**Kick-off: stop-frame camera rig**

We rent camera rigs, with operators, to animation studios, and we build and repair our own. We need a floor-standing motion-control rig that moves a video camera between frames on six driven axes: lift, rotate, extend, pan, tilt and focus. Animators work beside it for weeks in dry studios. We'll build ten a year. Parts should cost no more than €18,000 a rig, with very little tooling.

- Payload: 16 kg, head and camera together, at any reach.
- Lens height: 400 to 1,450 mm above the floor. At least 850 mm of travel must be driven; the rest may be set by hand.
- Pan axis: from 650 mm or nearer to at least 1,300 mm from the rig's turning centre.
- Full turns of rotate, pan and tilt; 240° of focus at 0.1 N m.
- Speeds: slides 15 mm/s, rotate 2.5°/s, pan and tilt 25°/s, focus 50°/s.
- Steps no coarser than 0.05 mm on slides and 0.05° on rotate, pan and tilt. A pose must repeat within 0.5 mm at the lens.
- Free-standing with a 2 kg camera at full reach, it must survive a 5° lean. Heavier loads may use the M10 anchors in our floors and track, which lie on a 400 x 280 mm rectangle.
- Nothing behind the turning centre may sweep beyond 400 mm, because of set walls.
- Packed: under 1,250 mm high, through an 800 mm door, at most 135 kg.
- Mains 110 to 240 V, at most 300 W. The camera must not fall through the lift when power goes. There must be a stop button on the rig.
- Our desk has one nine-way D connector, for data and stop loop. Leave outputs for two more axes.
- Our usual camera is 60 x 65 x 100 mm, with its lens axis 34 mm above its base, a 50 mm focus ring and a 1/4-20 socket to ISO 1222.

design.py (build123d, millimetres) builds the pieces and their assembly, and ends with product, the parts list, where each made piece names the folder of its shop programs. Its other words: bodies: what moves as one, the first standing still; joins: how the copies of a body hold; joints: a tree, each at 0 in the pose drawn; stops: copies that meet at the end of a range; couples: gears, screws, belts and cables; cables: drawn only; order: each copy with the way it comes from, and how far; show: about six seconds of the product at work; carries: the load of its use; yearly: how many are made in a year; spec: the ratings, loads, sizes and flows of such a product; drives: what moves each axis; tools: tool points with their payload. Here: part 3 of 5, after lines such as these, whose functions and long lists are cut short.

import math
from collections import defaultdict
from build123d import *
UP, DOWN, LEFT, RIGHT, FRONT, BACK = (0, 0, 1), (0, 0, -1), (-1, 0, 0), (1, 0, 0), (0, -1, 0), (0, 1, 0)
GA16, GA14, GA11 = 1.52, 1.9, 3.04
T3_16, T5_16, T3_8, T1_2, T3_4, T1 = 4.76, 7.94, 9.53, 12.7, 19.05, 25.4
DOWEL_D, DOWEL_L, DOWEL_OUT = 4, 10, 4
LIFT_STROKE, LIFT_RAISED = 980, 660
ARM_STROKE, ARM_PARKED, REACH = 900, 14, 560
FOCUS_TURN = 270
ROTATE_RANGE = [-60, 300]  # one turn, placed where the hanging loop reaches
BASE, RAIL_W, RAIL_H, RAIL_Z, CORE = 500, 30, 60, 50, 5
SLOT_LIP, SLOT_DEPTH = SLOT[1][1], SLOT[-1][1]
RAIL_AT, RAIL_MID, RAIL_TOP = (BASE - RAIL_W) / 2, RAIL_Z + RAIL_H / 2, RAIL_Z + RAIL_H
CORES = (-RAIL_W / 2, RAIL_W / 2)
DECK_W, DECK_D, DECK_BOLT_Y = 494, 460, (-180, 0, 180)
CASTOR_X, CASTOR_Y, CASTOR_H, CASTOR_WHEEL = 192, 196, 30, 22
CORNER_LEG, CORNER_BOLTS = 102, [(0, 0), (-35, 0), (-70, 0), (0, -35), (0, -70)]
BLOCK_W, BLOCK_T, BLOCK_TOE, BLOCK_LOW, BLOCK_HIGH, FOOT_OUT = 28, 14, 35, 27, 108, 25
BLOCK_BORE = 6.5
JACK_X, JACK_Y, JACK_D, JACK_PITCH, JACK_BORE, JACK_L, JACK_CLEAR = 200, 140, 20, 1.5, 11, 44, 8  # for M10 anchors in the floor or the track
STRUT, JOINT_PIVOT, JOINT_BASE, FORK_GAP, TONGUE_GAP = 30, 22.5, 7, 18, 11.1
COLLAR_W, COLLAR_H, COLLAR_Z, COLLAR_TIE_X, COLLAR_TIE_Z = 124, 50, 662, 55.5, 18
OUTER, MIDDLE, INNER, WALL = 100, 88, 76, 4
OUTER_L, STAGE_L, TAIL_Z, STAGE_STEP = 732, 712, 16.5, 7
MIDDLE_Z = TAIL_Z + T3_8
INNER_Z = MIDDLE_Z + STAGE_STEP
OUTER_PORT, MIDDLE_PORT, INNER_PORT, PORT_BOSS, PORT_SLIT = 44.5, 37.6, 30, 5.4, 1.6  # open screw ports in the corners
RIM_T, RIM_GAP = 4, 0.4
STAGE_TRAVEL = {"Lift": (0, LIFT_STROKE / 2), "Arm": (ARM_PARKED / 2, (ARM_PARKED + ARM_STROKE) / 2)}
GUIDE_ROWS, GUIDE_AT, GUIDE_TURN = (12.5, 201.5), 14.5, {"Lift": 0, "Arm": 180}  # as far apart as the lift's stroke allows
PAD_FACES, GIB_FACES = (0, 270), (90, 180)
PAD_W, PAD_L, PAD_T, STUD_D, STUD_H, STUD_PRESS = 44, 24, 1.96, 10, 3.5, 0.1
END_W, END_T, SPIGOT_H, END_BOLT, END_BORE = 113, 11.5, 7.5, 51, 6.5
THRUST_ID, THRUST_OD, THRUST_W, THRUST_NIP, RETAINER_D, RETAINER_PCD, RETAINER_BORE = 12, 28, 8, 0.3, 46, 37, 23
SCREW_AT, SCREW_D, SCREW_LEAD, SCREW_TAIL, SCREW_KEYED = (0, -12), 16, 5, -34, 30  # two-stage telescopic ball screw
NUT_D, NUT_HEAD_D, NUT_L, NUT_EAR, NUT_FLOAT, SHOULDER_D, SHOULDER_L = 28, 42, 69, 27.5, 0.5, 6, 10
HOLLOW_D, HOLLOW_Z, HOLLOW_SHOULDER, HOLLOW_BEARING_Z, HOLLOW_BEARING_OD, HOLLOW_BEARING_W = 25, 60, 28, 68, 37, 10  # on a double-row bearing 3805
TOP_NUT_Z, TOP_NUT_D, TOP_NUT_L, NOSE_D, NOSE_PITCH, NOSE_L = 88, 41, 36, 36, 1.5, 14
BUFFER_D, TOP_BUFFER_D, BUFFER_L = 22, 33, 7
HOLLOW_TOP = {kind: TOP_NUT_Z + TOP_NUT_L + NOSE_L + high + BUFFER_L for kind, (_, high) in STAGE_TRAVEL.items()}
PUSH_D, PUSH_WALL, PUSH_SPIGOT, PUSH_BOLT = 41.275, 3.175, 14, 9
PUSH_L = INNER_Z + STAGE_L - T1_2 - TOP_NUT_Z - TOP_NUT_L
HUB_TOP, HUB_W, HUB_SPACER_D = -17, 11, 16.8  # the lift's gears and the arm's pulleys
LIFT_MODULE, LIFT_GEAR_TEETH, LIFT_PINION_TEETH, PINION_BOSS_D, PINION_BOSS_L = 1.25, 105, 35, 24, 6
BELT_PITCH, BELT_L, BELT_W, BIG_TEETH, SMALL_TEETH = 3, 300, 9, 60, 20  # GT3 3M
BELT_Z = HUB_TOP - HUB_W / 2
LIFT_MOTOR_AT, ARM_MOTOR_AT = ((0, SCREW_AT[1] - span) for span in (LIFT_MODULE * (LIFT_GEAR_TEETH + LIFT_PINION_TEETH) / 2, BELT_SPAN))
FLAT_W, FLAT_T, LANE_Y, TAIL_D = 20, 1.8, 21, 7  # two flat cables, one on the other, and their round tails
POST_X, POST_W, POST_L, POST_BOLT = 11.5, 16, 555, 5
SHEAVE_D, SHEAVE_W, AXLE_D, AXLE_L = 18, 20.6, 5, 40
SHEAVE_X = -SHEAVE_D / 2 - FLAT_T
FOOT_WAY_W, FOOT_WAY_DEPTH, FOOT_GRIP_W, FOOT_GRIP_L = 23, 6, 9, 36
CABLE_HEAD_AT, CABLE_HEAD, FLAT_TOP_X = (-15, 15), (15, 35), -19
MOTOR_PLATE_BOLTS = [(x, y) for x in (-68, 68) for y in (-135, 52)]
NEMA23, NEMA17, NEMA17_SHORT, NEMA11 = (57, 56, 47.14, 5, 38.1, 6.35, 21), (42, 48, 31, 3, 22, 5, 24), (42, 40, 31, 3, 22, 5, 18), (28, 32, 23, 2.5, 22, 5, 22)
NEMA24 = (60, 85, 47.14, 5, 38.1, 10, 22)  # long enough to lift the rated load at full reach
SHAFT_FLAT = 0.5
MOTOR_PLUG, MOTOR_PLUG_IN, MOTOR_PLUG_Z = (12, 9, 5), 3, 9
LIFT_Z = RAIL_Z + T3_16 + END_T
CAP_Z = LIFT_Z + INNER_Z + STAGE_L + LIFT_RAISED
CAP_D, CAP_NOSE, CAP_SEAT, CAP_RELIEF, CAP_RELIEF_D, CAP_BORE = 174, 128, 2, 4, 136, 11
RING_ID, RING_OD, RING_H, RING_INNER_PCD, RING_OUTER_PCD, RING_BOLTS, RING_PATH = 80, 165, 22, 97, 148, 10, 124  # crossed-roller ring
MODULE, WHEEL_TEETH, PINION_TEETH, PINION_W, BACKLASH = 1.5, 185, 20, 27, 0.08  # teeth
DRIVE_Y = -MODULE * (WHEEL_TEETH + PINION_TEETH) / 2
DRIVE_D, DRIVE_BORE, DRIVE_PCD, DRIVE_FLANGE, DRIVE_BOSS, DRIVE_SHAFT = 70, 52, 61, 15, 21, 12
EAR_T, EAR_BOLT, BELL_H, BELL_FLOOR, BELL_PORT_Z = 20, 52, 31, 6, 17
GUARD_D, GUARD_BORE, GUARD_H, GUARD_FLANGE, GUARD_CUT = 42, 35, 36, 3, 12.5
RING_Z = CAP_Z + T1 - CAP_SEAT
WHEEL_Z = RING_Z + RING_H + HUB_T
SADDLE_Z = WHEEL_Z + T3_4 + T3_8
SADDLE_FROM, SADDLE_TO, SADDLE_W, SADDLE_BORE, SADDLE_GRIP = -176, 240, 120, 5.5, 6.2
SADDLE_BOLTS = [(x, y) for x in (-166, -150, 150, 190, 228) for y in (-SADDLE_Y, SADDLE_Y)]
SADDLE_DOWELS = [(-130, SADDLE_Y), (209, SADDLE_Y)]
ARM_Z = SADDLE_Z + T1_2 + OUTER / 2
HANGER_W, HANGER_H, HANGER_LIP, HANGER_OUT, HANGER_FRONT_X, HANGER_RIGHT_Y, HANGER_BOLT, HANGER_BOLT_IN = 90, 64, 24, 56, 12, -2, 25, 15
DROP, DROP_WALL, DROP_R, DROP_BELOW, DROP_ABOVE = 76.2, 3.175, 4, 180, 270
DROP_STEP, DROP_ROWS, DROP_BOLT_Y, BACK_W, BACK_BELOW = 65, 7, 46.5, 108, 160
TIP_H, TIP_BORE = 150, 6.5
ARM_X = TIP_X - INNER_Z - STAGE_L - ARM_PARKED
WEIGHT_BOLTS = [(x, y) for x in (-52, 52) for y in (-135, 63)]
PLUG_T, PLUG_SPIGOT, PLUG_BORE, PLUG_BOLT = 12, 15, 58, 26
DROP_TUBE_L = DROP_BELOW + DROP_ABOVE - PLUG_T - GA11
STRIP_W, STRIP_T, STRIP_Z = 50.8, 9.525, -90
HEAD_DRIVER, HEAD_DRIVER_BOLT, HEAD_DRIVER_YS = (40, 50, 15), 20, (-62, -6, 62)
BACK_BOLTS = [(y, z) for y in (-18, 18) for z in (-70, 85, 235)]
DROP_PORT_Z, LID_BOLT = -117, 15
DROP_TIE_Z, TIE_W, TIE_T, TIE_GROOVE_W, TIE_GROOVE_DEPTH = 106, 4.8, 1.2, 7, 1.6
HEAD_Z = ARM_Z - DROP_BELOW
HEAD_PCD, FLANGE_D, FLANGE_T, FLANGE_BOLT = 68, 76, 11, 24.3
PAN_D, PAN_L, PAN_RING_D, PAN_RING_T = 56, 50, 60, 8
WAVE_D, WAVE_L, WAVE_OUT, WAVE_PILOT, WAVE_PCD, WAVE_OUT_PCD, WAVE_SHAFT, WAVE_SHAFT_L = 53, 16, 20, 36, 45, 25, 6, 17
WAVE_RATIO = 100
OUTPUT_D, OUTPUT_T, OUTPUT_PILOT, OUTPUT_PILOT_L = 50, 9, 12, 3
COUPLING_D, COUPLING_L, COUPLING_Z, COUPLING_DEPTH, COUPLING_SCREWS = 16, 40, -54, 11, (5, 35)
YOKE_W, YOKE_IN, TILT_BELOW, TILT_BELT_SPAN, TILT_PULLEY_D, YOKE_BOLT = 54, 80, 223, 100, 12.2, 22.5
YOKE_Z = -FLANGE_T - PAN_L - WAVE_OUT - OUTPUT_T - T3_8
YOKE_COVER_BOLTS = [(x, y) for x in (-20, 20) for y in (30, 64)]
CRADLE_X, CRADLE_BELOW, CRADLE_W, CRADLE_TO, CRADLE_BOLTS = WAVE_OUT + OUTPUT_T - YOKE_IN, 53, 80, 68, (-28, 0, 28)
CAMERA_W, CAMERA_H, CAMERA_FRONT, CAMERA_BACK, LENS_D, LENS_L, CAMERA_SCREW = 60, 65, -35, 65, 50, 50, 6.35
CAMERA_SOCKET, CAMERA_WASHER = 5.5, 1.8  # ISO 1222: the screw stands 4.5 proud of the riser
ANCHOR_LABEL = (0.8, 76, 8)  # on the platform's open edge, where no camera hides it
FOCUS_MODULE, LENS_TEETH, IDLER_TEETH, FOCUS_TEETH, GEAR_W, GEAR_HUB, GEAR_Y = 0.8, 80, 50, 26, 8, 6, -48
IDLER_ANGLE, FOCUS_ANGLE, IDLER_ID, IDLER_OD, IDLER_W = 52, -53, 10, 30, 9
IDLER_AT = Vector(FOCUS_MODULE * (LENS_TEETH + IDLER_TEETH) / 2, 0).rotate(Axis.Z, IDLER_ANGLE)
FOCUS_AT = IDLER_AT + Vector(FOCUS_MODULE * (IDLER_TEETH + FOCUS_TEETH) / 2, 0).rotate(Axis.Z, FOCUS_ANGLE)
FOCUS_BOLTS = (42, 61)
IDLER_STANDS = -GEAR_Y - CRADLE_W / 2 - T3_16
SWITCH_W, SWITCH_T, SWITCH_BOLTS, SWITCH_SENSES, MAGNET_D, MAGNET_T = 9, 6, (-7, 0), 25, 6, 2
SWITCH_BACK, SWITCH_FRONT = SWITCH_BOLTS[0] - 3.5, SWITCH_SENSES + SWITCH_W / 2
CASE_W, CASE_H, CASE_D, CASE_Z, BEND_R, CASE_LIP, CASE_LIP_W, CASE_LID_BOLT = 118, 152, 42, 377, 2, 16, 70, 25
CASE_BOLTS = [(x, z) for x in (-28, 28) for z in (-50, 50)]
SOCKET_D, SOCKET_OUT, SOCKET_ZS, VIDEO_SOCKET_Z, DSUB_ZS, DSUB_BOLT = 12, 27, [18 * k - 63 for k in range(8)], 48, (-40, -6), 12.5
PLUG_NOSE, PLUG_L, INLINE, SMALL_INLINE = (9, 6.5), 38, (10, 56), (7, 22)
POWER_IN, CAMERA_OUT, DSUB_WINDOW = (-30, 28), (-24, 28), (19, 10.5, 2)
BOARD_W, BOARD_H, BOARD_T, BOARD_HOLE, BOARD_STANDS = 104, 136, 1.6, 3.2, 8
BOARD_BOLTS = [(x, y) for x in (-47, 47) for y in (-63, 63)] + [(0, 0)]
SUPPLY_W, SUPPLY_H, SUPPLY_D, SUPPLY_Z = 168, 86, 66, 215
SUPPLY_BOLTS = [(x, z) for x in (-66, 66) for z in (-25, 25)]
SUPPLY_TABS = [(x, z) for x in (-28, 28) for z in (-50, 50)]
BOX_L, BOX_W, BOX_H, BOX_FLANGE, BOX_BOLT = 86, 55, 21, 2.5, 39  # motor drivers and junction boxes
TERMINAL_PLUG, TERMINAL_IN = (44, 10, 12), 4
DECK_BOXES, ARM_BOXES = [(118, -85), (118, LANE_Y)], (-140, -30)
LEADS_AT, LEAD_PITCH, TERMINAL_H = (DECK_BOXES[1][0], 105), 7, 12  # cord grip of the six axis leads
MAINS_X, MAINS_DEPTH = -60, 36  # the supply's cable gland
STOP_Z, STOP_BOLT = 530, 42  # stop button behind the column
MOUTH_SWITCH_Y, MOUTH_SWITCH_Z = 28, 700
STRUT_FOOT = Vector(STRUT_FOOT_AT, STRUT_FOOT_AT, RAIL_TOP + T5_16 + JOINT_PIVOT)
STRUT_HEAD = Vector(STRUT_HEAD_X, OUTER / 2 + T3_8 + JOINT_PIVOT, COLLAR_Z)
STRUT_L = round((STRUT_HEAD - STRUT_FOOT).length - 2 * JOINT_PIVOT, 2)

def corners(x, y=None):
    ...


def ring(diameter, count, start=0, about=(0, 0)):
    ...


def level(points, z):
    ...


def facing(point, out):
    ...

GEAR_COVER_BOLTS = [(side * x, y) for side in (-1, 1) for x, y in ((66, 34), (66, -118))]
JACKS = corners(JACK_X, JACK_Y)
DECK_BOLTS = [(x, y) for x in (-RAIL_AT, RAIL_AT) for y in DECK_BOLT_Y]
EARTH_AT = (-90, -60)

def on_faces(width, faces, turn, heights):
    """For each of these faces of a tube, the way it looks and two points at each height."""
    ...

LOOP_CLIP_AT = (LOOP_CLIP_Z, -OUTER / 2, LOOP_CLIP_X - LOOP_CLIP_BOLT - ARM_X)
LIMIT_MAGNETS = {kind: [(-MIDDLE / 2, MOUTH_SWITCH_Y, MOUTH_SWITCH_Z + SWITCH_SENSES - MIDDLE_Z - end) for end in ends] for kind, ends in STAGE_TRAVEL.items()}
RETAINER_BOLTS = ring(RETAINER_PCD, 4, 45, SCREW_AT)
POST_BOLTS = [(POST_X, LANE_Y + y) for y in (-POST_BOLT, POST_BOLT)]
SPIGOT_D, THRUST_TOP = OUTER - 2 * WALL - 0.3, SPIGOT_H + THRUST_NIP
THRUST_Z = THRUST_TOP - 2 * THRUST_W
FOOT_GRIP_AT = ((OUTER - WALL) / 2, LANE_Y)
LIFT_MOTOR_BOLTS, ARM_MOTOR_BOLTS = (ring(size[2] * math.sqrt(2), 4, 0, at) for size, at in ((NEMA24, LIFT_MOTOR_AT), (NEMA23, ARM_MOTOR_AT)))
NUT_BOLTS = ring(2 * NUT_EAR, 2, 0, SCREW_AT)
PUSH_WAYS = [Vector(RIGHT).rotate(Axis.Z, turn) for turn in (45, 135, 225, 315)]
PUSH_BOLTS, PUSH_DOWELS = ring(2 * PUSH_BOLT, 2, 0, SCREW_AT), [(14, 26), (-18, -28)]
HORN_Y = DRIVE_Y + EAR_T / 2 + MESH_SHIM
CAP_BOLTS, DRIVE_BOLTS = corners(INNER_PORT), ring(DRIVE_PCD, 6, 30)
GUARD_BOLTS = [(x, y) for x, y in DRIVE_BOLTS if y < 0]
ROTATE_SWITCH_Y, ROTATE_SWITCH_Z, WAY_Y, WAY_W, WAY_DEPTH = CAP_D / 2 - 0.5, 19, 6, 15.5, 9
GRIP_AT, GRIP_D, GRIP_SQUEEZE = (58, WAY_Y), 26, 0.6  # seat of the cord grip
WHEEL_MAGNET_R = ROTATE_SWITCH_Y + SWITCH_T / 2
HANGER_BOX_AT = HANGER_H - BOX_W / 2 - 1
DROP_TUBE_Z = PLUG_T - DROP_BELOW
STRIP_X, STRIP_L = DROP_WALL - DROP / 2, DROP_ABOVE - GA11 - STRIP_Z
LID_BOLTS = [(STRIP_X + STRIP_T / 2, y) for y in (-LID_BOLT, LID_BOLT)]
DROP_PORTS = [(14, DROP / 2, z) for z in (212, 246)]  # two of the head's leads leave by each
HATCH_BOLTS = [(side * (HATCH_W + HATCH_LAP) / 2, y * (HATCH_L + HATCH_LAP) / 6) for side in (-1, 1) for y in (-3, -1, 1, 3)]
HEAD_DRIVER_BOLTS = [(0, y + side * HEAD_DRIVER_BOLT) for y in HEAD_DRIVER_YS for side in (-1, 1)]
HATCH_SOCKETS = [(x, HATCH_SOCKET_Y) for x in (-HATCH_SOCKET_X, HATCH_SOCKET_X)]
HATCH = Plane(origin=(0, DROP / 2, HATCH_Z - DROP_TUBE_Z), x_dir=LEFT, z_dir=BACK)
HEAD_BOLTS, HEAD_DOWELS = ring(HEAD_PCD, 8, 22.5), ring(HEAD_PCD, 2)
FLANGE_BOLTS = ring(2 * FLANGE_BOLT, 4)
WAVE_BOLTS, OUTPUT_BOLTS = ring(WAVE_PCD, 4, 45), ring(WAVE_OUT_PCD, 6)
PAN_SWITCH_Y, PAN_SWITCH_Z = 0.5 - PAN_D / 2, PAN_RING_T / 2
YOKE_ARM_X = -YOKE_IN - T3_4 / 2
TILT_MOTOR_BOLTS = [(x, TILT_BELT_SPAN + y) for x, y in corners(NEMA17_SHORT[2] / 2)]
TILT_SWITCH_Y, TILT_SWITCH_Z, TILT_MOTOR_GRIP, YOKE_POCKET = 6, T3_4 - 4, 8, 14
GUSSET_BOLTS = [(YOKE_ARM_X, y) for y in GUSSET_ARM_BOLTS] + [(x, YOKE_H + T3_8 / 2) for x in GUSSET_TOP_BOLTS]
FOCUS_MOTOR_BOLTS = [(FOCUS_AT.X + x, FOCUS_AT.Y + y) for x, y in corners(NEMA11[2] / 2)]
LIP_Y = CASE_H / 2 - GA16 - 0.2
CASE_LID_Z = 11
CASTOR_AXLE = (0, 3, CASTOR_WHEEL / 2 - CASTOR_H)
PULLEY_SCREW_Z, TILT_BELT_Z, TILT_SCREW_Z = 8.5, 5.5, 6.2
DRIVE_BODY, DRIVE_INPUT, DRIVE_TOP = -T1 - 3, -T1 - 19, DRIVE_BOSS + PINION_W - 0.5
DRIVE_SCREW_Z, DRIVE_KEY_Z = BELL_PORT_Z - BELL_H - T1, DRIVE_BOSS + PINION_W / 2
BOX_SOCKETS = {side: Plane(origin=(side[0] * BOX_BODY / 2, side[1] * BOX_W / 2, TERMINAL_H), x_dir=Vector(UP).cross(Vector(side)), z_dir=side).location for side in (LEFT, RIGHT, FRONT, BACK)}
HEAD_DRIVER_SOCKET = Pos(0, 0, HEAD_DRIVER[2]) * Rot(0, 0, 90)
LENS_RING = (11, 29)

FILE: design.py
def make_anchor_label():
    """It tells the crew to anchor the rig for anything over 2 kg"""
    with BuildPart() as p:
        Box(*ANCHOR_LABEL)
    return p.part


# ---------------------------------------------------------------- assembly

places, bodies, pieces, outlets = defaultdict(list), defaultdict(list), {}, {}
joins, joints, couples, stops, drives, cables = [], [], [], [], [], []
bodies["base"] = []
SCREW_NORMS = {"Cap": "ISO4762", "Button": "ISO7380", "Sunk": "ISO10642", "Set": "ISO4026"}
FLIP = Rot(180, 0, 0)


def frame(origin, z, y):
    return Plane(origin=origin, x_dir=Vector(y).cross(Vector(z)), z_dir=z).location


class Bench:
    """A run of assembly steps in one frame. Each copy is placed at the step that fits it."""

    def __init__(self, place, body):
        self.place, self.body, self.steps = place, body, []

    def point(self, p):
        return (self.place * Pos(*p)).position

    def way(self, v):
        return self.point(v) - self.point((0, 0, 0))

    def copy(self, piece, at=Location(), body=None):
        places[piece].append(self.place * at)
        name = f"{piece}-{len(places[piece])}"
        bodies[body or self.body].append(name)
        return name

    def step(self, names, way=UP, travel=60):
        self.steps.append({"put": names, "from": self.way(way), "travel": travel} if self.steps else {"put": names})
        return names

    def reroute(self, *moves):
        """The last step's way out, in several straight moves."""
        self.steps[-1] = {"put": self.steps[-1]["put"], "path": [self.way(move) for move in moves]}

    def put(self, piece, at=Location(), way=UP, travel=60, body=None):
        return self.step([self.copy(piece, at, body)], way, travel)[0]

    def put_all(self, piece, ats, way=UP, travel=60, body=None):
        return self.step([self.copy(piece, at, body) for at in ats], way, travel)

    def wind(self, piece, at, how="wound"):
        """A tie is drawn tight in its place. A belt is slipped over its pulleys while the motor is slack"""
        name = self.copy(piece, at)
        self.steps.append({"put": [name], "in_place": how})
        return name

    def screw(self, kind, size, length, points, out=UP, body=None, travel=0):
        piece = f"{kind} screw M{size}x{length}"
        pieces[piece] = {"bought": f"{SCREW_NORMS[kind]} M{size}x{length}"}
        return self.put_all(piece, [facing(p, out) for p in points], out, travel or length + 20, body)

    def aside(self, at=Location(), body=None):
        return Bench(self.place * at, body or self.body)

    def fit(self, bench, way=UP, travel=100):
        first = next(step["put"][0] for step in bench.steps if "put" in step)
        name = first.lstrip("@").lower().replace("-", " ") + " set"
        self.steps.append({"group": name, "steps": bench.steps})
        self.step(["@" + name], way, travel)

    def within(self, at=Location(), body=None):
        """The same run of steps, seen from another frame."""
        other = self.aside(at, body)
        other.steps = self.steps
        return other

    def joint(self, name, kind, on, at, axis=UP, limits=None):
        joints.append({"name": name, "type": kind, "on": on, "moves": name, "at": self.point(at), "axis": self.way(axis), **({"range": limits} if limits else {})})

    def outlet(self, name, point, out):
        """Where a lead leaves a plug or switch, and which way."""
        outlets[name] = self.body, self.point(point), self.way(out), self.way(RIGHT)

    def on(self, body, *points):
        """Points of a cable, each (x, y, z) or ((x, y, z), direction)."""
        return [(body, self.point(p[0]), self.way(p[1]).normalized()) if len(p) == 2 else (body, self.point(p), None) for p in points]


def cable(d, finish, points):
    spots = [p for _, p, _ in points]
    ways = [way or (spots[min(k + 1, len(spots) - 1)] - spots[max(k - 1, 0)]).normalized() for k, (_, _, way) in enumerate(points)]
    cables.append({"d": d, "finish": finish, "through": [[body, p, way] for (body, p, _), way in zip(points, ways)]})


def out_of(name, across=0):
    body, point, out, side = outlets[name]
    return [(body, point + side * across, out)]


def into(name, across=0):
    return [(body, point, -out) for body, point, out in out_of(name, across)]


STEPPERS = {"Lift": NEMA24, "Arm": NEMA23, "Turning": NEMA17, "Tilt": NEMA17_SHORT, "Focus": NEMA11}


def motor(bench, name, at, axis, turn=0, rotor_turn=0, way=UP):
    """A stepper's case and rotor, in one step, and its plug."""
    case, (side, length, *_) = bench.within(at * Rot(0, 0, turn)), STEPPERS[name]
    by = [case.copy(f"{name} motor"), bench.copy(f"{name} rotor", at * Rot(0, 0, rotor_turn), f"{axis} rotor")]
    bench.step(by + [case.copy("Lift brake", Pos(0, 0, -length))] if name == "Lift" else by, way, 70)
    socket = case.within(Pos(0, side / 2 - MOTOR_PLUG_IN + MOTOR_PLUG[1] / 2, MOTOR_PLUG_Z - length))
    joins.append([socket.put("Motor plug", way=BACK, travel=10), by[0], "press"])  # its latch holds it
    socket.outlet(f"{axis} motor", (0, 2, -MOTOR_PLUG[2] / 2), DOWN)
    return by


def terminal_plug(bench, name, holder):
    depth = TERMINAL_PLUG[2]
    joins.append([bench.put("Terminal plug", Pos(0, 0, depth / 2 - TERMINAL_IN), travel=10), holder, "press"])  # its latch holds it
    bench.outlet(name, (0, 0, depth - TERMINAL_IN), UP)


def box(bench, piece, at, length=8, plugs=()):
    spot = bench.within(at)
    name = spot.put(piece, travel=120)
    spot.screw("Button", 3, length, [(x, 0, BOX_FLANGE) for x in (-BOX_BOLT, BOX_BOLT)])
    for plug, side in dict(plugs).items():
        terminal_plug(spot.within(BOX_SOCKETS[side]), plug, name)
        if plug == "deck out":
            spot.reroute(Vector(side) * (TERMINAL_IN + 1), (0, 0, 60))


def push_pull_plug(bench, name, holder):
    joins.append([bench.put("Plug", travel=15), holder, "press"])  # its latch holds it
    bench.outlet(name, (0, 0, PLUG_L), UP)


def panel_socket(bench):
    socket = bench.put("Socket", travel=20)
    bench.put("Socket nut", Pos(0, 0, -GA16) * FLIP, DOWN, 11)
    return socket


def hall_switch(bench, piece, name, at):
    spot = bench.within(at)
    spot.put(piece, travel=15)
    spot.screw("Cap", 3, 10, [(x, 0, SWITCH_T) for x in SWITCH_BOLTS])
    spot.outlet(f"{name} switch", (SWITCH_BACK, 0, SWITCH_T / 2), LEFT)


def dowels(bench, points, holder):
    pins = bench.put_all("Dowel", [Pos(x, y, z + DOWEL_OUT - DOWEL_L) for x, y, z in points], UP, 15)
    joins.extend([pin, holder, "press"] for pin in pins)


def clinch_nuts(bench, sheet, points, out):
    joins.extend([nut, sheet, "press"] for nut in bench.put_all("Clinch nut", [facing(p, out) for p in points], out, 8))


def magnet(bench, point, out, holder):
    joins.append([bench.put("Magnet", facing(Vector(point) - Vector(out) * MAGNET_T, out), out, 10), holder, "glue"])


def build_frame(rig):
    inset = [RAIL_AT + x for x, _ in CORNER_BOLTS[:3]]
    for turn in (90, 270):
        rail = rig.aside(Rot(0, 0, turn) * Pos(0, -RAIL_AT, RAIL_MID))
        rail.put("Side rail")
        nuts = [Pos(side * x, 0, RAIL_H / 2) for x in inset[1:] for side in (-1, 1)] + [Pos(x, 0, -RAIL_H / 2) * FLIP for x in DECK_BOLT_Y]
        rail.put_all("Slot nut", nuts, RIGHT, BASE)
        rig.fit(rail, rail.way(FRONT))
    for turn in (0, 180):
        half = rig.within(Rot(0, 0, turn))
        rail = half.aside(Pos(0, -RAIL_AT, RAIL_MID))
        rail.put("End rail")
        nuts = [Pos(side * x, 0, RAIL_H / 2) for x in inset for side in (-1, 1)] + [Pos(0, -RAIL_W / 2, z) * Rot(90, 0, 0) for z in CORES]
        rail.put_all("Slot nut", nuts, RIGHT, BASE + 20)
        half.fit(rail, FRONT)
        half.screw("Cap", 6, 35, [(x, SLOT_DEPTH - BASE / 2, RAIL_MID + z) for x in (-RAIL_AT, RAIL_AT) for z in CORES], FRONT)
    floor = rig.within(Pos(0, 0, RAIL_Z - T3_4))
    floor.put("Deck", way=DOWN)
    floor.put_all("Washer M6", [Pos(x, y, -1.6) for x, y in DECK_BOLTS], DOWN)
    floor.screw("Cap", 6, 30, level(DECK_BOLTS, -1.6), DOWN)
    for x, y in corners(CASTOR_X, CASTOR_Y):
        floor.step([floor.copy("Castor", Pos(x, y)), floor.copy("Castor wheels", Pos(x, y) * facing(CASTOR_AXLE, RIGHT))], DOWN, 20)
    for x, y in JACKS:
        jack = rig.aside(Pos(x, y))
        jack.put("Jack sleeve", Pos(0, 0, JACK_CLEAR))
        jack.put("Jack nut", Pos(0, 0, RAIL_Z - T3_4) * FLIP)
        rig.fit(jack, DOWN)
    for turn, y in ((0, -RAIL_AT), (0, RAIL_AT), (180, -RAIL_AT), (180, RAIL_AT), (90, 0), (270, 0)):
        foot = rig.within(Rot(0, 0, turn) * Pos(BASE / 2, y, 0))
        foot.put("Foot block", way=RIGHT)
        foot.screw("Cap", 6, 16, [(BLOCK_T - BLOCK_BORE, 0, RAIL_MID + z) for z in CORES], RIGHT)
        foot.put("Levelling foot", Pos(FOOT_OUT, 0, 0), DOWN)
        foot.put("Thin nut M8", Pos(FOOT_OUT, 0, RAIL_Z) * Rot(0, 0, 30), UP, 25)


def build_struts(rig):
    levers, collars = [], []
    for turn in (0, 180):
        half = rig.within(Rot(0, 0, turn))
        brace = half.aside()
        collars.append(brace.put("Collar plate", Pos(0, 0, COLLAR_Z)))
        for side in (-1, 1):
            foot, head = (Vector(side * p.X, p.Y, p.Z) for p in (STRUT_FOOT, STRUT_HEAD))
            along = (head - foot).normalized()
            low, high = (Vector(normal).cross(along).normalized() for normal in (UP, BACK))
            low, high = (axis * math.copysign(1, side * axis.X) for axis in (low, high))
            fork = brace.within(frame(head - Vector(BACK) * JOINT_PIVOT, BACK, high))
            fork.put("Joint fork")
            fork.screw("Cap", 6, 16, [(0, 0, JOINT_BASE)])
            strut = brace.aside()
            strut.put("Strut", frame(foot + along * JOINT_PIVOT, along, low))
            for at in (frame(foot + along * JOINT_PIVOT, -along, low), frame(foot + along * (JOINT_PIVOT + STRUT_L), along, high)):
                strut.within(at).put("Joint tongue")
                strut.within(at).screw("Cap", 6, 20, [(0, 0, JOINT_BASE)])
                strut.within(at).put("Pivot spacer", facing((0, -TONGUE_GAP / 2, JOINT_PIVOT), BACK), UP, 25)  # the lever clamps through it
            brace.fit(strut, -along)
            shoe = brace.aside()
            shoe.put("Corner plate", Pos(side * RAIL_AT, RAIL_AT, RAIL_TOP) * Rot(0, 0, 0 if side > 0 else 90))
            fork = shoe.within(frame(foot - Vector(UP) * JOINT_PIVOT, UP, low))
            fork.put("Joint fork")
            fork.screw("Cap", 6, 14, [(0, 0, JOINT_BASE)])
            brace.fit(shoe, -along)
            levers += [(half, frame(pivot + axis * STRUT / 2, axis, axis.cross(Vector(UP))), axis) for pivot, axis in ((foot, low), (head, high))]
        half.fit(brace, Vector(0, 5, 1).normalized(), 300)
        half.screw("Button", 6, 16, [(side * (RAIL_AT + x), RAIL_AT + y, RAIL_TOP + T5_16) for side in (-1, 1) for x, y in CORNER_BOLTS])
    for turn in (0, 180):
        rig.within(Rot(0, 0, turn)).screw("Cap", 5, 120, [(COLLAR_TIE_X, OUTER / 2 + T3_8, COLLAR_Z + z) for z in (-COLLAR_TIE_Z, COLLAR_TIE_Z)], BACK)
    for half, at, axis in levers:
        half.put("Clamp lever", at, axis, 40)
    joins.extend([plate, "Lift tube-1", "clamp"] for plate in collars)


def guided(bench, piece, width, turn):
    name = bench.put(piece)
    for face in PAD_FACES:
        pads = bench.within(Rot(0, 0, face + turn)).put_all("Slide pad", [frame((width / 2 + PAD_T, 0, z), LEFT, DOWN) for z in GUIDE_ROWS], RIGHT, 10)
        joins.extend([pad, name, "press"] for pad in pads)
    for points, out in on_faces(width + 2 * PAD_T, GIB_FACES, turn, GUIDE_ROWS):
        joins.extend([gib, name, "press"] for gib in bench.put_all("Gib", [facing(point, -out) for point in points], out, 10))
    return name


def meshed(toward, turn, teeth, next_teeth):
    """How far the next gear, which lies in that direction, is turned to mesh with one that is turned so far."""
    return toward + 180 - (0.5 - (toward - turn) * teeth / 360) * 360 / next_teeth


def build_screw(column, axis, kind, stage):
    """The telescopic screw with all that it carries. Each of its nuts moves by stage, the upper one on top of the lower."""
    middle, screw, hollow, (low, high) = f"{axis} middle", f"{axis} screw", f"{axis} hollow screw", STAGE_TRAVEL[kind]
    first, second, third = (column.within(Pos(*SCREW_AT, k * stage), body) for k, body in enumerate((screw, hollow, axis)))
    spindle, nut, sleeve, top_nut = unit = [first.copy(f"{kind} ball screw"), second.copy("Ball nut", body=middle), second.copy(f"{kind} hollow screw"), third.copy("Upper ball nut")]
    column.step(unit + [second.copy(f"Nut bearing {side} ring", Pos(0, 0, HOLLOW_BEARING_Z), body) for side, body in (("outer", middle), ("inner", hollow))])
    closed = first.put("Long buffer" if low else "Buffer", Pos(0, 0, TAIL_Z - BUFFER_L), DOWN, 80)
    opened = second.put("Top buffer", Pos(0, 0, HOLLOW_TOP[kind] - BUFFER_L))
    joins.extend([[closed, spindle, "press"], [opened, sleeve, "press"]])
    second.put("Stop disc", Pos(0, 0, HOLLOW_TOP[kind]))
    second.screw("Cap", 6, 16, [(0, 0, HOLLOW_TOP[kind] + T3_16)])

    plate = column.aside(Pos(0, 0, TAIL_Z + stage), middle)
    tail = plate.put("Tail plate")
    axle = plate.within(frame((SHEAVE_X, LANE_Y, T3_8 / 2), BACK, UP))
    axle.put("Cable sheave", Pos(0, 0, -SHEAVE_W / 2), BACK, 30, f"{axis} sheave")
    joins.append([axle.put("Sheave axle", Pos(0, 0, MIDDLE / 2 - LANE_Y - AXLE_L)), tail, "press"])
    axle.joint(f"{axis} sheave", "hinge", middle, (0, 0, 0))  # an idler: only the cables turn it
    column.fit(plate, DOWN, stage + 80)
    column.put_all("Shoulder screw", [Pos(x, y, MIDDLE_Z + stage + SHOULDER_L) for x, y in NUT_BOLTS], UP, 30, middle)

    third.put("Push tube", Pos(0, 0, TOP_NUT_Z + TOP_NUT_L), travel=PUSH_L)
    top = column.within(Pos(0, 0, INNER_Z + STAGE_L + 2 * stage), axis)
    dowels(top, level(PUSH_DOWELS, 0), top.put("Push head"))
    for way in PUSH_WAYS:
        top.screw("Sunk", 4, 10, [way * PUSH_D / 2 + Vector(*SCREW_AT, -T1_2 - PUSH_SPIGOT / 2)], way)

    column.joint(middle, "slide", column.body, (0, 0, OUTER_L), UP, [low - stage, high - stage])
    column.joint(axis, "slide", column.body, (0, 0, OUTER_L), UP, [2 * (low - stage), 2 * (high - stage)])
    first.joint(screw, "hinge", column.body, (0, 0, 0))
    second.joint(hollow, "hinge", middle, (0, 0, HOLLOW_BEARING_Z + HOLLOW_BEARING_W / 2))
    couples.extend([{"follows": hollow, "drive": axis, "ratio": -180 / SCREW_LEAD, "between": [sleeve, top_nut], "unit": True},
                    {"follows": screw, "drive": hollow, "ratio": 1, "between": [spindle, sleeve], "unit": True},
                    {"follows": middle, "drive": screw, "ratio": -SCREW_LEAD / 360, "between": [nut, spindle], "unit": True}])
    stops.extend({"joint": axis, "at": 2 * (end - stage), "between": pair} for end, pair in ((low, [nut, closed]), (high, [top_nut, opened])))

def build_column(axis, kind, place, fixed, stage):
    middle, screw, top, turn = f"{axis} middle", f"{axis} screw", INNER_Z + STAGE_L + 2 * stage, GUIDE_TURN[kind]
    column = Bench(place, fixed)
    build_screw(column, axis, kind, stage)
    sleeve = column.aside(Pos(0, 0, MIDDLE_Z + stage), middle)
    name = guided(sleeve, f"{kind} middle tube", MIDDLE, turn)
    for point in LIMIT_MAGNETS[kind]:
        magnet(sleeve, point, LEFT, name)
    column.fit(sleeve, UP, top)
    column.screw("Cap", 4, 20, level(corners(MIDDLE_PORT), TAIL_Z + stage), DOWN, middle)
    sleeve = column.aside(Pos(0, 0, INNER_Z + 2 * stage) * Rot(0, 0, turn), axis)
    guided(sleeve, "Inner tube", INNER, 0)
    column.fit(sleeve, UP, top)

    foot = column.aside()
    foot.put("End plate")
    for z in (THRUST_Z, THRUST_Z + THRUST_W):
        foot.step([foot.copy("Thrust bearing outer ring", Pos(*SCREW_AT, z)), foot.copy("Thrust bearing inner ring", Pos(*SCREW_AT, z), screw)])
    foot.put("Bearing retainer", Pos(*SCREW_AT, THRUST_TOP))
    foot.screw("Button", 4, 10, level(RETAINER_BOLTS, THRUST_TOP + GA11))
    foot.put("Cable post", frame((POST_X, LANE_Y + T3_4 / 2, SPIGOT_H), FRONT, UP))
    foot.screw("Cap", 4, 25, level(POST_BOLTS, END_BORE - END_T), DOWN)
    foot.put("Foot cord grip", Pos(*FOOT_GRIP_AT, -FOOT_WAY_DEPTH), UP, 20)
    column.fit(foot, DOWN, POST_L + 60)
    column.put("Hub spacer", Pos(*SCREW_AT, HUB_TOP), DOWN, 40, screw)
    column.put("Hub key", Pos(*SCREW_AT, BELT_Z), RIGHT, 15, screw)

    column.put(f"{kind} tube", travel=top + 10)
    column.screw("Cap", 4, 16, level(corners(OUTER_PORT), END_BORE - END_T), DOWN)
    for rim_piece, port, z, body in (("Outer rim", OUTER_PORT, OUTER_L, fixed), ("Middle rim", MIDDLE_PORT, MIDDLE_Z + STAGE_L + stage, middle)):
        column.put(rim_piece, Pos(0, 0, z), UP, top - z + 10, body)
        column.screw("Button", 4, 12, level(corners(port), z + RIM_T), UP, body)
    hall_switch(column, "Limit switch", axis, Plane(origin=(-OUTER / 2, MOUTH_SWITCH_Y, MOUTH_SWITCH_Z), x_dir=UP, z_dir=LEFT).location)
    column.put("Motor plate" if kind == "Lift" else "Rear plate", Pos(0, 0, -END_T - T3_16), DOWN)
    column.screw("Cap", 4, 16, level(corners(END_BOLT), 0))
    return column


def close_column(column, axis, stage, plate, heads, length):
    """The plate on a column's top; its screws' heads lie so far above the tube."""
    top = column.within(Pos(0, 0, INNER_Z + STAGE_L + 2 * stage), axis)
    top.put("Cable head", Pos(*CABLE_HEAD_AT), travel=20)
    name = top.put(plate)
    top.screw("Cap", 6, length, level(CAP_BOLTS + PUSH_BOLTS, heads))
    joins.append([top.put("Top cord grip", Pos(*GRIP_AT), DOWN, 20), name, "press"])


def column_drive(column, axis, by, motor_at, ratio, torques):
    """The motor's torques are in N m, at 360 rpm and at rest; 0.8 of them get through gearing, bearings and both nuts."""
    column.put("Lock nut M12", Pos(*SCREW_AT, HUB_TOP - HUB_W) * FLIP, DOWN, 20, f"{axis} screw")
    column.joint(f"{axis} rotor", "hinge", column.body, (*motor_at, 0))
    rated, peak = (round(0.8 * torque * ratio * 1000 * math.pi / SCREW_LEAD, -1) for torque in torques)
    drives.append({"joint": axis, "by": by, "rated": rated, "peak": peak, "speed": 20, "brake": axis == "lift"})


def build_lift():
    lift = build_column("lift", "Lift", Pos(0, 0, LIFT_Z), "base", LIFT_RAISED / 2)
    close_column(lift, "lift", LIFT_RAISED / 2, "Rotate bracket", T1 - CAP_BORE, 30)
    turn = meshed(-90, 0, LIFT_GEAR_TEETH, LIFT_PINION_TEETH)
    stepper = lift.aside(Pos(*LIFT_MOTOR_AT, -END_T) * FLIP)
    by = motor(stepper, "Lift", Location(), "lift", -45, -turn)
    stepper.within(Rot(0, 0, -turn)).put("Motor key", Pos(0, 0, -END_T - BELT_Z), RIGHT, 15, "lift rotor")
    lift.fit(stepper, UP, 50)
    lift.screw("Sunk", 5, 10, level(LIFT_MOTOR_BOLTS, -END_T - T3_16), DOWN)
    shaft = lift.within(Pos(*LIFT_MOTOR_AT, HUB_TOP) * Rot(0, 0, turn) * FLIP, "lift rotor")
    pinion = shaft.put("Lift pinion", travel=30)
    shaft.screw("Set", 3, 6, [(-NEMA24[5] / 2 - 6, 0, HUB_W + PINION_BOSS_L / 2)], LEFT)
    gear = lift.put("Lift gear", Pos(*SCREW_AT, HUB_TOP - HUB_W), DOWN, 30, "lift screw")
    couples.append({"follows": "lift rotor", "drive": "lift screw", "ratio": -LIFT_GEAR_TEETH / LIFT_PINION_TEETH, "between": [pinion, gear]})
    # With the rated load at full reach, across a corner, it asks 750 N for weight and 1,000 N for its guides (1,400 N if they run dry)
    column_drive(lift, "lift", by, LIFT_MOTOR_AT, LIFT_GEAR_TEETH / LIFT_PINION_TEETH, (1.9, 3))
    return lift


def build_arm():
    arm = build_column("extend", "Arm", Plane(origin=(ARM_X, 0, ARM_Z), x_dir=UP, z_dir=RIGHT).location, "rotate", ARM_PARKED / 2)
    close_column(arm, "extend", ARM_PARKED / 2, "Tip plate", T1_2 - TIP_BORE, 20)
    stepper = arm.within(Pos(*ARM_MOTOR_AT, -END_T) * FLIP)
    by = motor(stepper, "Arm", Location(), "extend", -45, way=DOWN)
    arm.screw("Button", 5, 10, level(ARM_MOTOR_BOLTS, -END_T - T3_16), DOWN)
    small = stepper.put("Motor pulley", Pos(0, 0, -END_T - BELT_Z), body="extend rotor")
    stepper.screw("Set", 4, 6, [(NEMA23[5] / 2 - SHAFT_FLAT + 6, 0, -END_T - BELT_Z + PULLEY_SCREW_Z)], RIGHT, "extend rotor")
    big = arm.put("Screw pulley", Pos(*SCREW_AT, BELT_Z), DOWN, 40, "extend screw")
    column_drive(arm, "extend", by, ARM_MOTOR_AT, BIG_TEETH / SMALL_TEETH, (0.9, 1.26))  # its guides ask up to 550 N
    couples.append({"follows": "extend rotor", "drive": "extend screw", "between": [small, big], "belt": arm.wind("Column belt", Pos(0, 0, BELT_Z))})
    plugs = ({"extend feed": RIGHT, "extend drive": LEFT}, {"arm in": RIGHT, "arm link": LEFT, "arm out": FRONT})
    for piece, x, sides in zip(("Stepper driver", "Junction box"), ARM_BOXES, plugs):
        box(arm, piece, Plane(origin=(0, -OUTER / 2, x - ARM_X), x_dir=UP, z_dir=FRONT).location, 6, sides)
    clip = arm.within(Plane(origin=LOOP_CLIP_AT, x_dir=DOWN, z_dir=FRONT).location)
    clip.put("Loop clip", travel=30)
    clip.screw("Button", 3, 6, [(0, 0, BOX_FLANGE)])
    return arm


def build_rotary_joint(rig):
    cap = rig.within(Pos(0, 0, CAP_Z), "lift")
    rig.step([rig.copy("Slewing outer ring", Pos(0, 0, RING_Z), "lift"), rig.copy("Slewing inner ring", Pos(0, 0, RING_Z), "rotate")])
    rig.screw("Cap", 5, 25, level(ring(RING_OUTER_PCD, RING_BOLTS), RING_Z + RING_H - 5.4), body="lift")
    for piece, origin, out, plugs in (("Stepper driver", (HANGER_FRONT_X, -HANGER_OUT, 0), FRONT, {"rotate feed": RIGHT, "rotate drive": LEFT}),
                                      ("Junction box", (HANGER_OUT, HANGER_RIGHT_Y, 0), RIGHT, {"top in": RIGHT, "top link": LEFT, "top out": FRONT})):
        hanger = cap.within(Plane(origin=origin, x_dir=DOWN, z_dir=out).location)
        sheet = hanger.aside()
        clinch_nuts(sheet, sheet.put("Driver hanger"), [(HANGER_BOX_AT, y, 0) for y in (-BOX_BOLT, BOX_BOLT)], DOWN)
        hanger.fit(sheet, UP, 60)
        hanger.screw("Cap", 4, 8, [(GA14, y, HANGER_BOLT_IN) for y in (-HANGER_BOLT, HANGER_BOLT)], RIGHT)
        box(hanger, piece, Pos(HANGER_BOX_AT, 0, GA14) * Rot(0, 0, 90), 6, plugs)
    hall_switch(cap, "Datum switch", "rotate", Plane(origin=(0, ROTATE_SWITCH_Y, ROTATE_SWITCH_Z), x_dir=UP, z_dir=BACK).location)

    table = rig.within(body="rotate")
    table.put("Wheel hub", Pos(0, 0, RING_Z + RING_H))
    wheel_set = table.aside(Pos(0, 0, WHEEL_Z) * Rot(0, 0, 90))
    wheel = wheel_set.put("Rotate wheel")
    magnet(wheel_set, (WHEEL_MAGNET_R, 0, 0), DOWN, wheel)
    table.fit(wheel_set)
    table.put("Wheel spacer", Pos(0, 0, WHEEL_Z + T3_4))
    dowels(table, level(SADDLE_DOWELS, SADDLE_Z + T1_2), table.put("Arm saddle", Pos(0, 0, SADDLE_Z)))
    table.screw("Cap", 5, 55, level(ring(RING_INNER_PCD, RING_BOLTS), SADDLE_Z + T1_2 - SADDLE_BORE))

    drive = cap.aside(Pos(0, DRIVE_Y, 0))
    drive.put("Drive mount")
    unit, output = drive.within(Pos(0, 0, T1)), drive.within(Pos(0, 0, T1) * Rot(0, 0, 90), "rotate pinion")
    _, flexspline, generator = unit.step([unit.copy("Rotate reducer"), output.copy("Rotate flexspline"), unit.copy("Rotate wave generator", body="rotate rotor")])
    bell = drive.aside(Pos(0, 0, -BELL_H))
    bell.put("Motor bell")
    by = motor(bell, "Turning", Location(), "rotate", 45, way=DOWN)
    bell.screw("Cap", 3, 10, level(ring(NEMA17[2] * math.sqrt(2), 4), BELL_FLOOR))
    drive.fit(bell, DOWN)
    unit.screw("Cap", 4, 45, level([bolt for bolt in DRIVE_BOLTS if bolt not in GUARD_BOLTS], DRIVE_FLANGE - 4.5))
    unit.screw("Set", 3, 5, [(NEMA17[5] / 2 - SHAFT_FLAT + 5, 0, DRIVE_SCREW_Z)], RIGHT, "rotate rotor", 40)
    output.put("Pinion key", Pos(0, 0, DRIVE_KEY_Z), RIGHT, 15)
    pinion = output.put("Rotate pinion", Pos(0, 0, DRIVE_BOSS))
    output.put("Pinion washer", Pos(0, 0, DRIVE_BOSS + PINION_W))
    output.screw("Button", 4, 10, [(0, 0, DRIVE_BOSS + PINION_W + 1.5)])
    unit.put("Pinion guard", Pos(0, 0, DRIVE_FLANGE))
    unit.screw("Cap", 4, 50, level(GUARD_BOLTS, DRIVE_FLANGE + GUARD_FLANGE))
    cap.put_all("Mesh shim", [facing((x, HORN_Y, T1 / 2), FRONT) for x in (-EAR_BOLT, EAR_BOLT)], FRONT, 15)
    cap.fit(drive, FRONT)
    cap.screw("Cap", 6, 35, [(x, DRIVE_Y - EAR_T / 2, T1 / 2) for x in (-EAR_BOLT, EAR_BOLT)], FRONT)

    rig.joint("rotate", "hinge", "lift", (0, 0, RING_Z + RING_H / 2), UP, ROTATE_RANGE)
    unit.joint("rotate pinion", "hinge", "lift", (0, 0, 8))
    unit.joint("rotate rotor", "hinge", "lift", (0, 0, DRIVE_BODY))
    couples.extend([{"follows": "rotate pinion", "drive": "rotate", "ratio": -WHEEL_TEETH / PINION_TEETH, "between": [pinion, wheel]},
                    {"follows": "rotate rotor", "drive": "rotate pinion", "ratio": -WAVE_RATIO, "between": [generator, flexspline], "unit": True}])
    # The reducer's rated 24 N m (at the peak, the motor's 0.5 N m x 100 x 0.7) x 9.25 x 0.95
    drives.append({"joint": "rotate", "by": by, "rated": 210, "peak": 305, "speed": 3, "brake": False})


def build_drop(rig):
    drop = rig.aside(Pos(REACH, 0, ARM_Z), "extend")
    drop.put("Drop tube", Pos(0, 0, DROP_TUBE_Z))
    drop.put("Drop grommet", facing((0, -DROP / 2, DROP_PORT_Z), FRONT), FRONT, 15)
    drop.put("Nut strip", Pos(STRIP_X, 0, STRIP_Z), UP, DROP_TUBE_L)
    drop.put("Drop plate", frame((-DROP / 2 - T1_2, 0, 0), RIGHT, UP), LEFT)
    drop.screw("Sunk", 5, 25, [(-DROP / 2 - T1_2, y, z) for y, z in BACK_BOLTS], LEFT)
    drop.put("Drop foot", Pos(0, 0, -DROP_BELOW), DOWN)
    for side in (-1, 1):
        drop.screw("Sunk", 3, 10, [(x, side * DROP / 2, DROP_TUBE_Z + PLUG_SPIGOT / 2) for x in (-PLUG_BOLT, PLUG_BOLT)], (0, side, 0))
    drop.put("Drop lid", Pos(0, 0, DROP_ABOVE - GA11))
    drop.screw("Button", 4, 10, level(LID_BOLTS, DROP_ABOVE))
    drop.screw("Set", 4, 20, [(0, 0, DROP_ABOVE + 16)])
    drop.put_all("Drop grommet", [facing(port, BACK) for port in DROP_PORTS], BACK, 15)
    hatch = drop.aside(Pos(0, 0, DROP_TUBE_Z) * HATCH.location)
    hatch.put("Drop hatch")
    for axis, y in zip(("pan", "tilt", "focus"), HEAD_DRIVER_YS):
        inside = hatch.within(Pos(0, y) * Rot(0, 180, 0))
        terminal_plug(inside.within(HEAD_DRIVER_SOCKET), f"{axis} drive", inside.put("Head driver"))
    hatch.screw("Button", 3, 6, level(HEAD_DRIVER_BOLTS, GA16))
    for k, (x, y) in enumerate(HATCH_SOCKETS):
        wall = hatch.within(Pos(x, y, GA16))
        push_pull_plug(wall, f"drop in {k}", panel_socket(wall))
        wall.outlet(f"drop socket {k}", (0, 0, -12), DOWN)
    drop.fit(hatch, BACK, 40)
    drop.within(Pos(0, 0, DROP_TUBE_Z) * HATCH.location).screw("Button", 3, 5, level(HATCH_BOLTS, GA16))
    rig.fit(drop, RIGHT)
    rig.screw("Cap", 8, 25, [(REACH - DROP / 2, y, ARM_Z + z) for y, z in corners(DROP_BOLT_Y, DROP_STEP)], RIGHT, "extend")
    tie = rig.within(Pos(REACH, 0, ARM_Z), "extend").wind("Cable tie", Pos(0, 0, DROP_TIE_Z), "tied")
    joins.append([tie, "Drop plate-1", "tie"])


def head_reducer(bench, axis, input_body):
    """The three parts of a strain-wave unit; its output turns with the axis."""
    _, flexspline, generator = bench.step([bench.copy("Head reducer"), bench.copy("Head flexspline", body=axis), bench.copy("Head wave generator", body=input_body)])
    couples.append({"follows": input_body, "drive": axis, "ratio": -WAVE_RATIO, "between": [generator, flexspline], "unit": True})
    bench.joint(axis, "hinge", bench.body, (0, 0, WAVE_L - 3), UP, [-180, 180])
    bench.joint(input_body, "hinge", bench.body, (0, 0, 0))


def output_hub(bench, body, turn=0):
    hub = bench.aside(Pos(0, 0, WAVE_OUT) * Rot(0, 0, turn), body)
    magnet(hub, (0, OUTPUT_D / 2, OUTPUT_T / 2), BACK, hub.put("Output hub"))
    bench.fit(hub, UP, 20)


def build_head(rig):
    head = rig.within(Pos(REACH, 0, HEAD_Z), "extend")
    pan_face = Pos(0, 0, -FLANGE_T - PAN_L) * FLIP
    pan = head.aside()
    dowels(pan, level(HEAD_DOWELS, 0), pan.put("Pan flange"))
    pan_by = motor(pan, "Turning", FLIP, "pan")
    plug = pan.steps.pop()  # it goes on after the screw that it covers
    pan.screw("Cap", 3, 12, level(corners(NEMA17[2] / 2), 3 - FLANGE_T), DOWN)
    pan.put("Pan coupling", Pos(0, 0, COUPLING_Z), DOWN, body="pan rotor")
    pan.screw("Set", 3, 5, [(NEMA17[5] / 2 - SHAFT_FLAT + 5, 0, COUPLING_Z + COUPLING_SCREWS[1])], RIGHT, "pan rotor")
    pan.put("Pan housing", Pos(0, 0, -FLANGE_T - PAN_L), DOWN)
    pan.screw("Cap", 3, 16, level(FLANGE_BOLTS, 0))
    pan.steps.append(plug)
    head_reducer(pan.within(pan_face), "pan", "pan rotor")
    pan.within(pan_face).screw("Cap", 3, 25, level(WAVE_BOLTS, WAVE_L))
    pan.screw("Set", 3, 5, [(WAVE_SHAFT / 2 - SHAFT_FLAT + 5, 0, COUPLING_Z + COUPLING_SCREWS[0])], RIGHT, "pan rotor", 35)
    head.fit(pan, DOWN)
    head.screw("Cap", 4, 20, level(HEAD_BOLTS, -FLANGE_T), DOWN, travel=100)
    hall_switch(head, "Datum switch", "pan", Plane(origin=(0, PAN_SWITCH_Y, PAN_SWITCH_Z - FLANGE_T - PAN_L), x_dir=DOWN, z_dir=FRONT).location)
    output_hub(head.within(pan_face), "pan")

    yoke = head.aside(body="pan")
    arm = yoke.within(frame((-YOKE_IN - T3_4, 0, -TILT_BELOW), RIGHT, UP))
    arm.put("Yoke arm")
    unit, stepper = arm.aside(Pos(0, 0, T3_4)), arm.aside(Pos(0, TILT_BELT_SPAN, 0))
    head_reducer(unit, "tilt", "tilt input")
    driven = unit.put("Tilt input pulley", Pos(0, 0, TILT_BELT_Z - T3_4), DOWN, body="tilt input")
    unit.screw("Set", 3, 4, [(WAVE_SHAFT / 2 - SHAFT_FLAT + 4, 0, TILT_BELT_Z + TILT_SCREW_Z - T3_4)], RIGHT, "tilt input")
    arm.fit(unit)
    arm.screw("Cap", 3, 25, level(WAVE_BOLTS, T3_4 + WAVE_L))
    tilt_by = motor(stepper, "Tilt", Pos(0, 0, T3_4) * FLIP, "tilt")
    driver = stepper.put("Tilt motor pulley", Pos(0, 0, TILT_BELT_Z), DOWN, body="tilt rotor")
    stepper.screw("Set", 3, 4, [(NEMA17_SHORT[5] / 2 - SHAFT_FLAT + 4, 0, TILT_BELT_Z + TILT_SCREW_Z)], RIGHT, "tilt rotor")
    stepper.joint("tilt rotor", "hinge", "pan", (0, 0, T3_4))
    arm.fit(stepper)
    arm.screw("Cap", 3, 12, level(TILT_MOTOR_BOLTS, T3_4 - TILT_MOTOR_GRIP), DOWN)
    couples.append({"follows": "tilt rotor", "drive": "tilt input", "between": [driver, driven], "belt": arm.wind("Tilt belt", Pos(0, 0, TILT_BELT_Z))})
    arm.put("Yoke cover", Pos(0, 0, -GA16), DOWN)
    arm.screw("Button", 3, 6, level(YOKE_COVER_BOLTS, -GA16), DOWN)
    hall_switch(arm, "Datum switch", "tilt", Plane(origin=(-YOKE_W / 2, TILT_SWITCH_Y, TILT_SWITCH_Z), x_dir=UP, z_dir=LEFT).location)
    yoke.put("Yoke top", Pos(0, 0, YOKE_Z))
    yoke.screw("Cap", 4, 20, [(YOKE_ARM_X, y, YOKE_Z + T3_8) for y in (-YOKE_BOLT, YOKE_BOLT)])
    for side, y in ((-1, -YOKE_W / 2), (1, YOKE_W / 2 + GA11)):
        yoke.put("Gusset", frame((0, y, -TILT_BELOW), FRONT, UP), (0, side, 0))
        yoke.screw("Button", 3, 8, [(x, side * (YOKE_W / 2 + GA11), z - TILT_BELOW) for x, z in GUSSET_BOLTS], (0, side, 0))
    head.fit(yoke, DOWN)
    head.screw("Cap", 3, 25, level(OUTPUT_BOLTS, YOKE_Z), DOWN, "pan")
    # The reducers' 7.8 N m; the motors give 0.4 N m x 100 x 0.6 at the peak. Neither has a brake: riser and slot balance the camera on the tilt axis
    drives.extend({"joint": axis, "by": by, "rated": 7.8, "peak": 24, "speed": 30, "brake": False} for axis, by in (("pan", pan_by), ("tilt", tilt_by)))

    tilt = head.within(Pos(0, 0, -TILT_BELOW), "tilt")
    tilt_face = tilt.within(frame((-YOKE_IN, 0, 0), RIGHT, UP))
    output_hub(tilt_face, "tilt", 60)
    cradle = tilt.aside()
    platform = cradle.put("Camera platform", Pos(0, 0, -CRADLE_BELOW))
    label = cradle.put("Anchor label", Pos(CRADLE_TO + ANCHOR_LABEL[0] / 2, 0, T3_8 / 2 - CRADLE_BELOW), RIGHT, 10)
    joins.append([label, platform, "glue"])
    cradle.put("Cradle side", frame((CRADLE_X + T3_8, 0, 0), LEFT, UP), LEFT)
    cradle.screw("Cap", 4, 20, [(CRADLE_X, y, T3_8 / 2 - CRADLE_BELOW) for y in CRADLE_BOLTS], LEFT)
    tilt.fit(cradle, RIGHT)
    tilt_face.screw("Cap", 3, 25, level(OUTPUT_BOLTS, WAVE_OUT + OUTPUT_T + T3_8))
    tilt.put("Camera riser", Pos(0, 0, T3_8 - CRADLE_BELOW), FRONT, 100)

    front = tilt.within(frame((0, 0, 0), FRONT, UP))
    camera = front.put("Camera", Pos(0, 0, -CAMERA_FRONT), UP, 130)
    tilt.put("Camera washer", Pos(0, 0, -CRADLE_BELOW) * FLIP, DOWN)
    tilt.put("Camera screw", Pos(0, 0, -CRADLE_BELOW - CAMERA_WASHER) * FLIP, DOWN)
    push_pull_plug(tilt.within(facing((0, CAMERA_BACK, 0), BACK)), "camera", camera)
    front.step([front.copy("Lens", Pos(0, 0, -CAMERA_FRONT)), front.copy("Focus ring", Pos(0, 0, LENS_RING[0] - CAMERA_FRONT), "focus")])
    gear = front.within(Pos(0, 0, -GEAR_Y) * Rot(0, 0, IDLER_ANGLE), "focus")
    lens_gear = gear.put("Lens gear")
    gear.screw("Set", 2.5, 5, [(-LENS_D / 2 - 5, 0, GEAR_W + GEAR_HUB / 2)], LEFT)
    idler_turn = meshed(IDLER_ANGLE, IDLER_ANGLE, LENS_TEETH, IDLER_TEETH)
    pinion_turn = meshed(FOCUS_ANGLE, idler_turn, IDLER_TEETH, FOCUS_TEETH)
    focus = front.aside(Pos(0, 0, CRADLE_W / 2))
    focus.put("Focus plate")
    by = motor(focus, "Focus", Pos(FOCUS_AT), "focus", 180, pinion_turn, DOWN)
    focus.screw("Cap", 2.5, 8, level(FOCUS_MOTOR_BOLTS, T3_16))
    gear = focus.within(Pos(FOCUS_AT) * Pos(0, 0, T3_16 + IDLER_STANDS) * Rot(0, 0, pinion_turn), "focus rotor")
    pinion = gear.put("Focus pinion")
    gear.screw("Set", 2.5, 5, [(NEMA11[5] / 2 - SHAFT_FLAT + 5, 0, GEAR_W + GEAR_HUB / 2)], RIGHT)
    stud = focus.within(Pos(IDLER_AT) * Pos(0, 0, T3_16 + IDLER_STANDS))
    stud.put("Idler stud", Pos(0, 0, -IDLER_STANDS))
    wheel = stud.aside(Rot(0, 0, idler_turn), "focus idler")
    idler = wheel.put("Focus idler")
    joins.append([wheel.step([wheel.copy("Idler bearing outer ring"), wheel.copy("Idler bearing inner ring", body="tilt")])[0], idler, "press"])
    stud.fit(wheel)
    stud.put("Idler washer", Pos(0, 0, IDLER_W))
    stud.screw("Button", 4, 18, [(0, 0, IDLER_W + 1)])
    front.fit(focus)
    front.screw("Cap", 4, 12, [(x, T3_8 / 2 - CRADLE_BELOW, CRADLE_W / 2 + T3_16) for x in FOCUS_BOLTS])
    front.joint("focus", "hinge", "tilt", (0, 0, -GEAR_Y), UP, [-FOCUS_TURN / 2, FOCUS_TURN / 2])
    stud.joint("focus idler", "hinge", "tilt", (0, 0, IDLER_W / 2))
    focus.joint("focus rotor", "hinge", "tilt", tuple(FOCUS_AT))
    couples.extend([{"follows": "focus idler", "drive": "focus", "ratio": -LENS_TEETH / IDLER_TEETH, "between": [idler, lens_gear]},
                    {"follows": "focus rotor", "drive": "focus idler", "ratio": -IDLER_TEETH / FOCUS_TEETH, "between": [pinion, idler]}])
    drives.append({"joint": "focus", "by": by, "rated": 0.15, "peak": 0.19, "speed": 60, "brake": False})  # 0.07 N m x 80 / 26 x 0.9 at the peak


PLUGGED = {0: "lift", 1: "rotate", 2: "extend", 3: "pan", 4: "tilt", 6: "focus"}  # track and zoom stay free


def build_electrics(rig):
    case = rig.within(frame((0, -OUTER / 2, CASE_Z), FRONT, UP))
    tray = case.aside()
    shell = tray.put("Controller tray")
    joins.extend([post, shell, "press"] for post in tray.put_all("Standoff", [Pos(x, y) for x, y in BOARD_BOLTS], DOWN, 15))
    for side in (-1, 1):
        clinch_nuts(tray, shell, [(x, side * (LIP_Y - GA16), CASE_LID_Z) for x in (-CASE_LID_BOLT, CASE_LID_BOLT)], (0, -side, 0))
    case.fit(tray)
    case.screw("Button", 4, 6, level(CASE_BOLTS, GA16))
    case.put("Output board", Pos(0, 0, BOARD_STANDS))
    case.screw("Button", 3, 6, level(BOARD_BOLTS, BOARD_STANDS + BOARD_T))
    sockets = [((CASE_W / 2, y, SOCKET_OUT), RIGHT, PLUGGED.get(k)) for k, y in enumerate(SOCKET_ZS)] + [((-CASE_W / 2, VIDEO_SOCKET_Z, SOCKET_OUT), LEFT, "video")]
    for point, out, lead in sockets:
        wall = case.within(facing(point, out))
        socket = panel_socket(wall)
        if lead:
            push_pull_plug(wall, f"{lead} socket", socket)
    for y in DSUB_ZS:
        wall = case.within(Plane(origin=(GA16 - CASE_W / 2, y, SOCKET_OUT), x_dir=BACK, z_dir=LEFT).location)
        socket = wall.put("D socket", way=DOWN, travel=15)
        wall.screw("Button", 3, 5, [(x, 0, GA16) for x in (-DSUB_BOLT, DSUB_BOLT)])
        joins.append([wall.put("D plug", travel=15), socket, "press"])  # its contacts' friction holds it
    case.put("Controller cover", Plane(origin=(0, 0, CASE_D), x_dir=BACK, z_dir=DOWN).location)
    for side in (-1, 1):
        case.screw("Button", 3, 6, [(x, side * CASE_H / 2, CASE_LID_Z) for x in (-CASE_LID_BOLT, CASE_LID_BOLT)], (0, side, 0))
    for (x, z), way in ((POWER_IN, BACK), (CAMERA_OUT, FRONT)):
        case.put("Case grommet", facing((x, way[1] * CASE_H / 2, z), way), way, 15)

    shelf = rig.within(frame((0, -OUTER / 2, SUPPLY_Z), FRONT, UP))
    supply = shelf.aside()
    supply.put("Power supply", Pos(0, 0, GA14))
    supply.put("Mains gland", facing((MAINS_X, -SUPPLY_H / 2, GA14 + MAINS_DEPTH), FRONT), FRONT, 15)
    supply.put("Supply plate", way=DOWN)
    supply.screw("Button", 4, 6, level(SUPPLY_BOLTS, 0), DOWN)
    shelf.fit(supply)
    shelf.reroute((0, 0, 4), (-2 * SUPPLY_W, 0, 0))
    shelf.screw("Button", 4, 6, level(SUPPLY_TABS, GA14))
    button = rig.within(Plane(origin=(0, OUTER / 2, STOP_Z), x_dir=UP, z_dir=BACK).location)
    button.put("Stop button")
    button.screw("Button", 3, 6, [(x, 0, BOX_FLANGE) for x in (-STOP_BOLT, STOP_BOLT)])
    plugs = ({"lift feed": RIGHT, "lift drive": LEFT}, {"deck in": RIGHT, "deck link": LEFT, "deck side": FRONT, "deck out": BACK})
    for piece, (x, y), sides in zip(("Stepper driver", "Junction box"), DECK_BOXES, plugs):
        box(rig, piece, Pos(x, y, RAIL_Z) * Rot(0, 0, 90), plugs=sides)
    box(rig, "Lead cord grip", Pos(*LEADS_AT, RAIL_Z))
    rig.put("Toothed washer", Pos(*EARTH_AT, RAIL_Z))  # it bites through the deck's coat
    rig.put("Earth tag", Pos(*EARTH_AT, RAIL_Z + 0.5))
    rig.screw("Cap", 4, 8, [(*EARTH_AT, RAIL_Z + 1.3)])
    return case


# Set screws, the push tubes, and screws in parts that turn go in with medium threadlocker
rig = Bench(Location(), "base")
build_frame(rig)
lift = build_lift()
rig.fit(lift)
for side in (-1, 1):
    rig.screw("Cap", 6, 12, [(x, y, RAIL_Z + T3_16) for x, y in MOTOR_PLATE_BOLTS if side * x > 0])
    rig.reroute((0, 0, 80), (side * BASE / 2, 0, 0))
rig.put("Gear cover", Pos(0, 0, RAIL_Z - T3_4 - GA16), DOWN, 20)
rig.screw("Button", 4, 8, level(GEAR_COVER_BOLTS, RAIL_Z - T3_4 - GA16), DOWN)
controller = build_electrics(rig)
build_struts(rig)
build_rotary_joint(rig)
arm = build_arm()
rig.fit(arm)
rig.screw("Cap", 5, 12, level(SADDLE_BOLTS, SADDLE_Z + T1_2 - SADDLE_GRIP), DOWN, "rotate")
rear = rig.within(arm.place * Pos(0, 0, -END_T - T3_16), "rotate")
rear.put("Inner counterweight", Pos(0, 0, -T3_4), DOWN)
rear.put("Outer counterweight", Pos(0, 0, -2 * T3_4), DOWN)
screws = rear.screw("Button", 6, 35, level(WEIGHT_BOLTS, T3_16))
rear.steps[-1:] = [{"put": [screw], "path": [Vector(RIGHT) * 40, Vector(UP) * 3 * x]} for screw, (x, _) in zip(screws, WEIGHT_BOLTS)]
build_drop(rig)
build_head(rig)

# ---------------------------------------------------------------- cables

GREY, DARK = "grey rubber", "black rubber"
SOCKET_Y, DSUB_END = -OUTER / 2 - SOCKET_OUT, CASE_W / 2 - GA16 + 40
SUPPLY_LOW, MAINS_Y, BOARD_TOP = SUPPLY_Z - SUPPLY_H / 2, -OUTER / 2 - GA14 - MAINS_DEPTH, BOARD_STANDS + BOARD_T
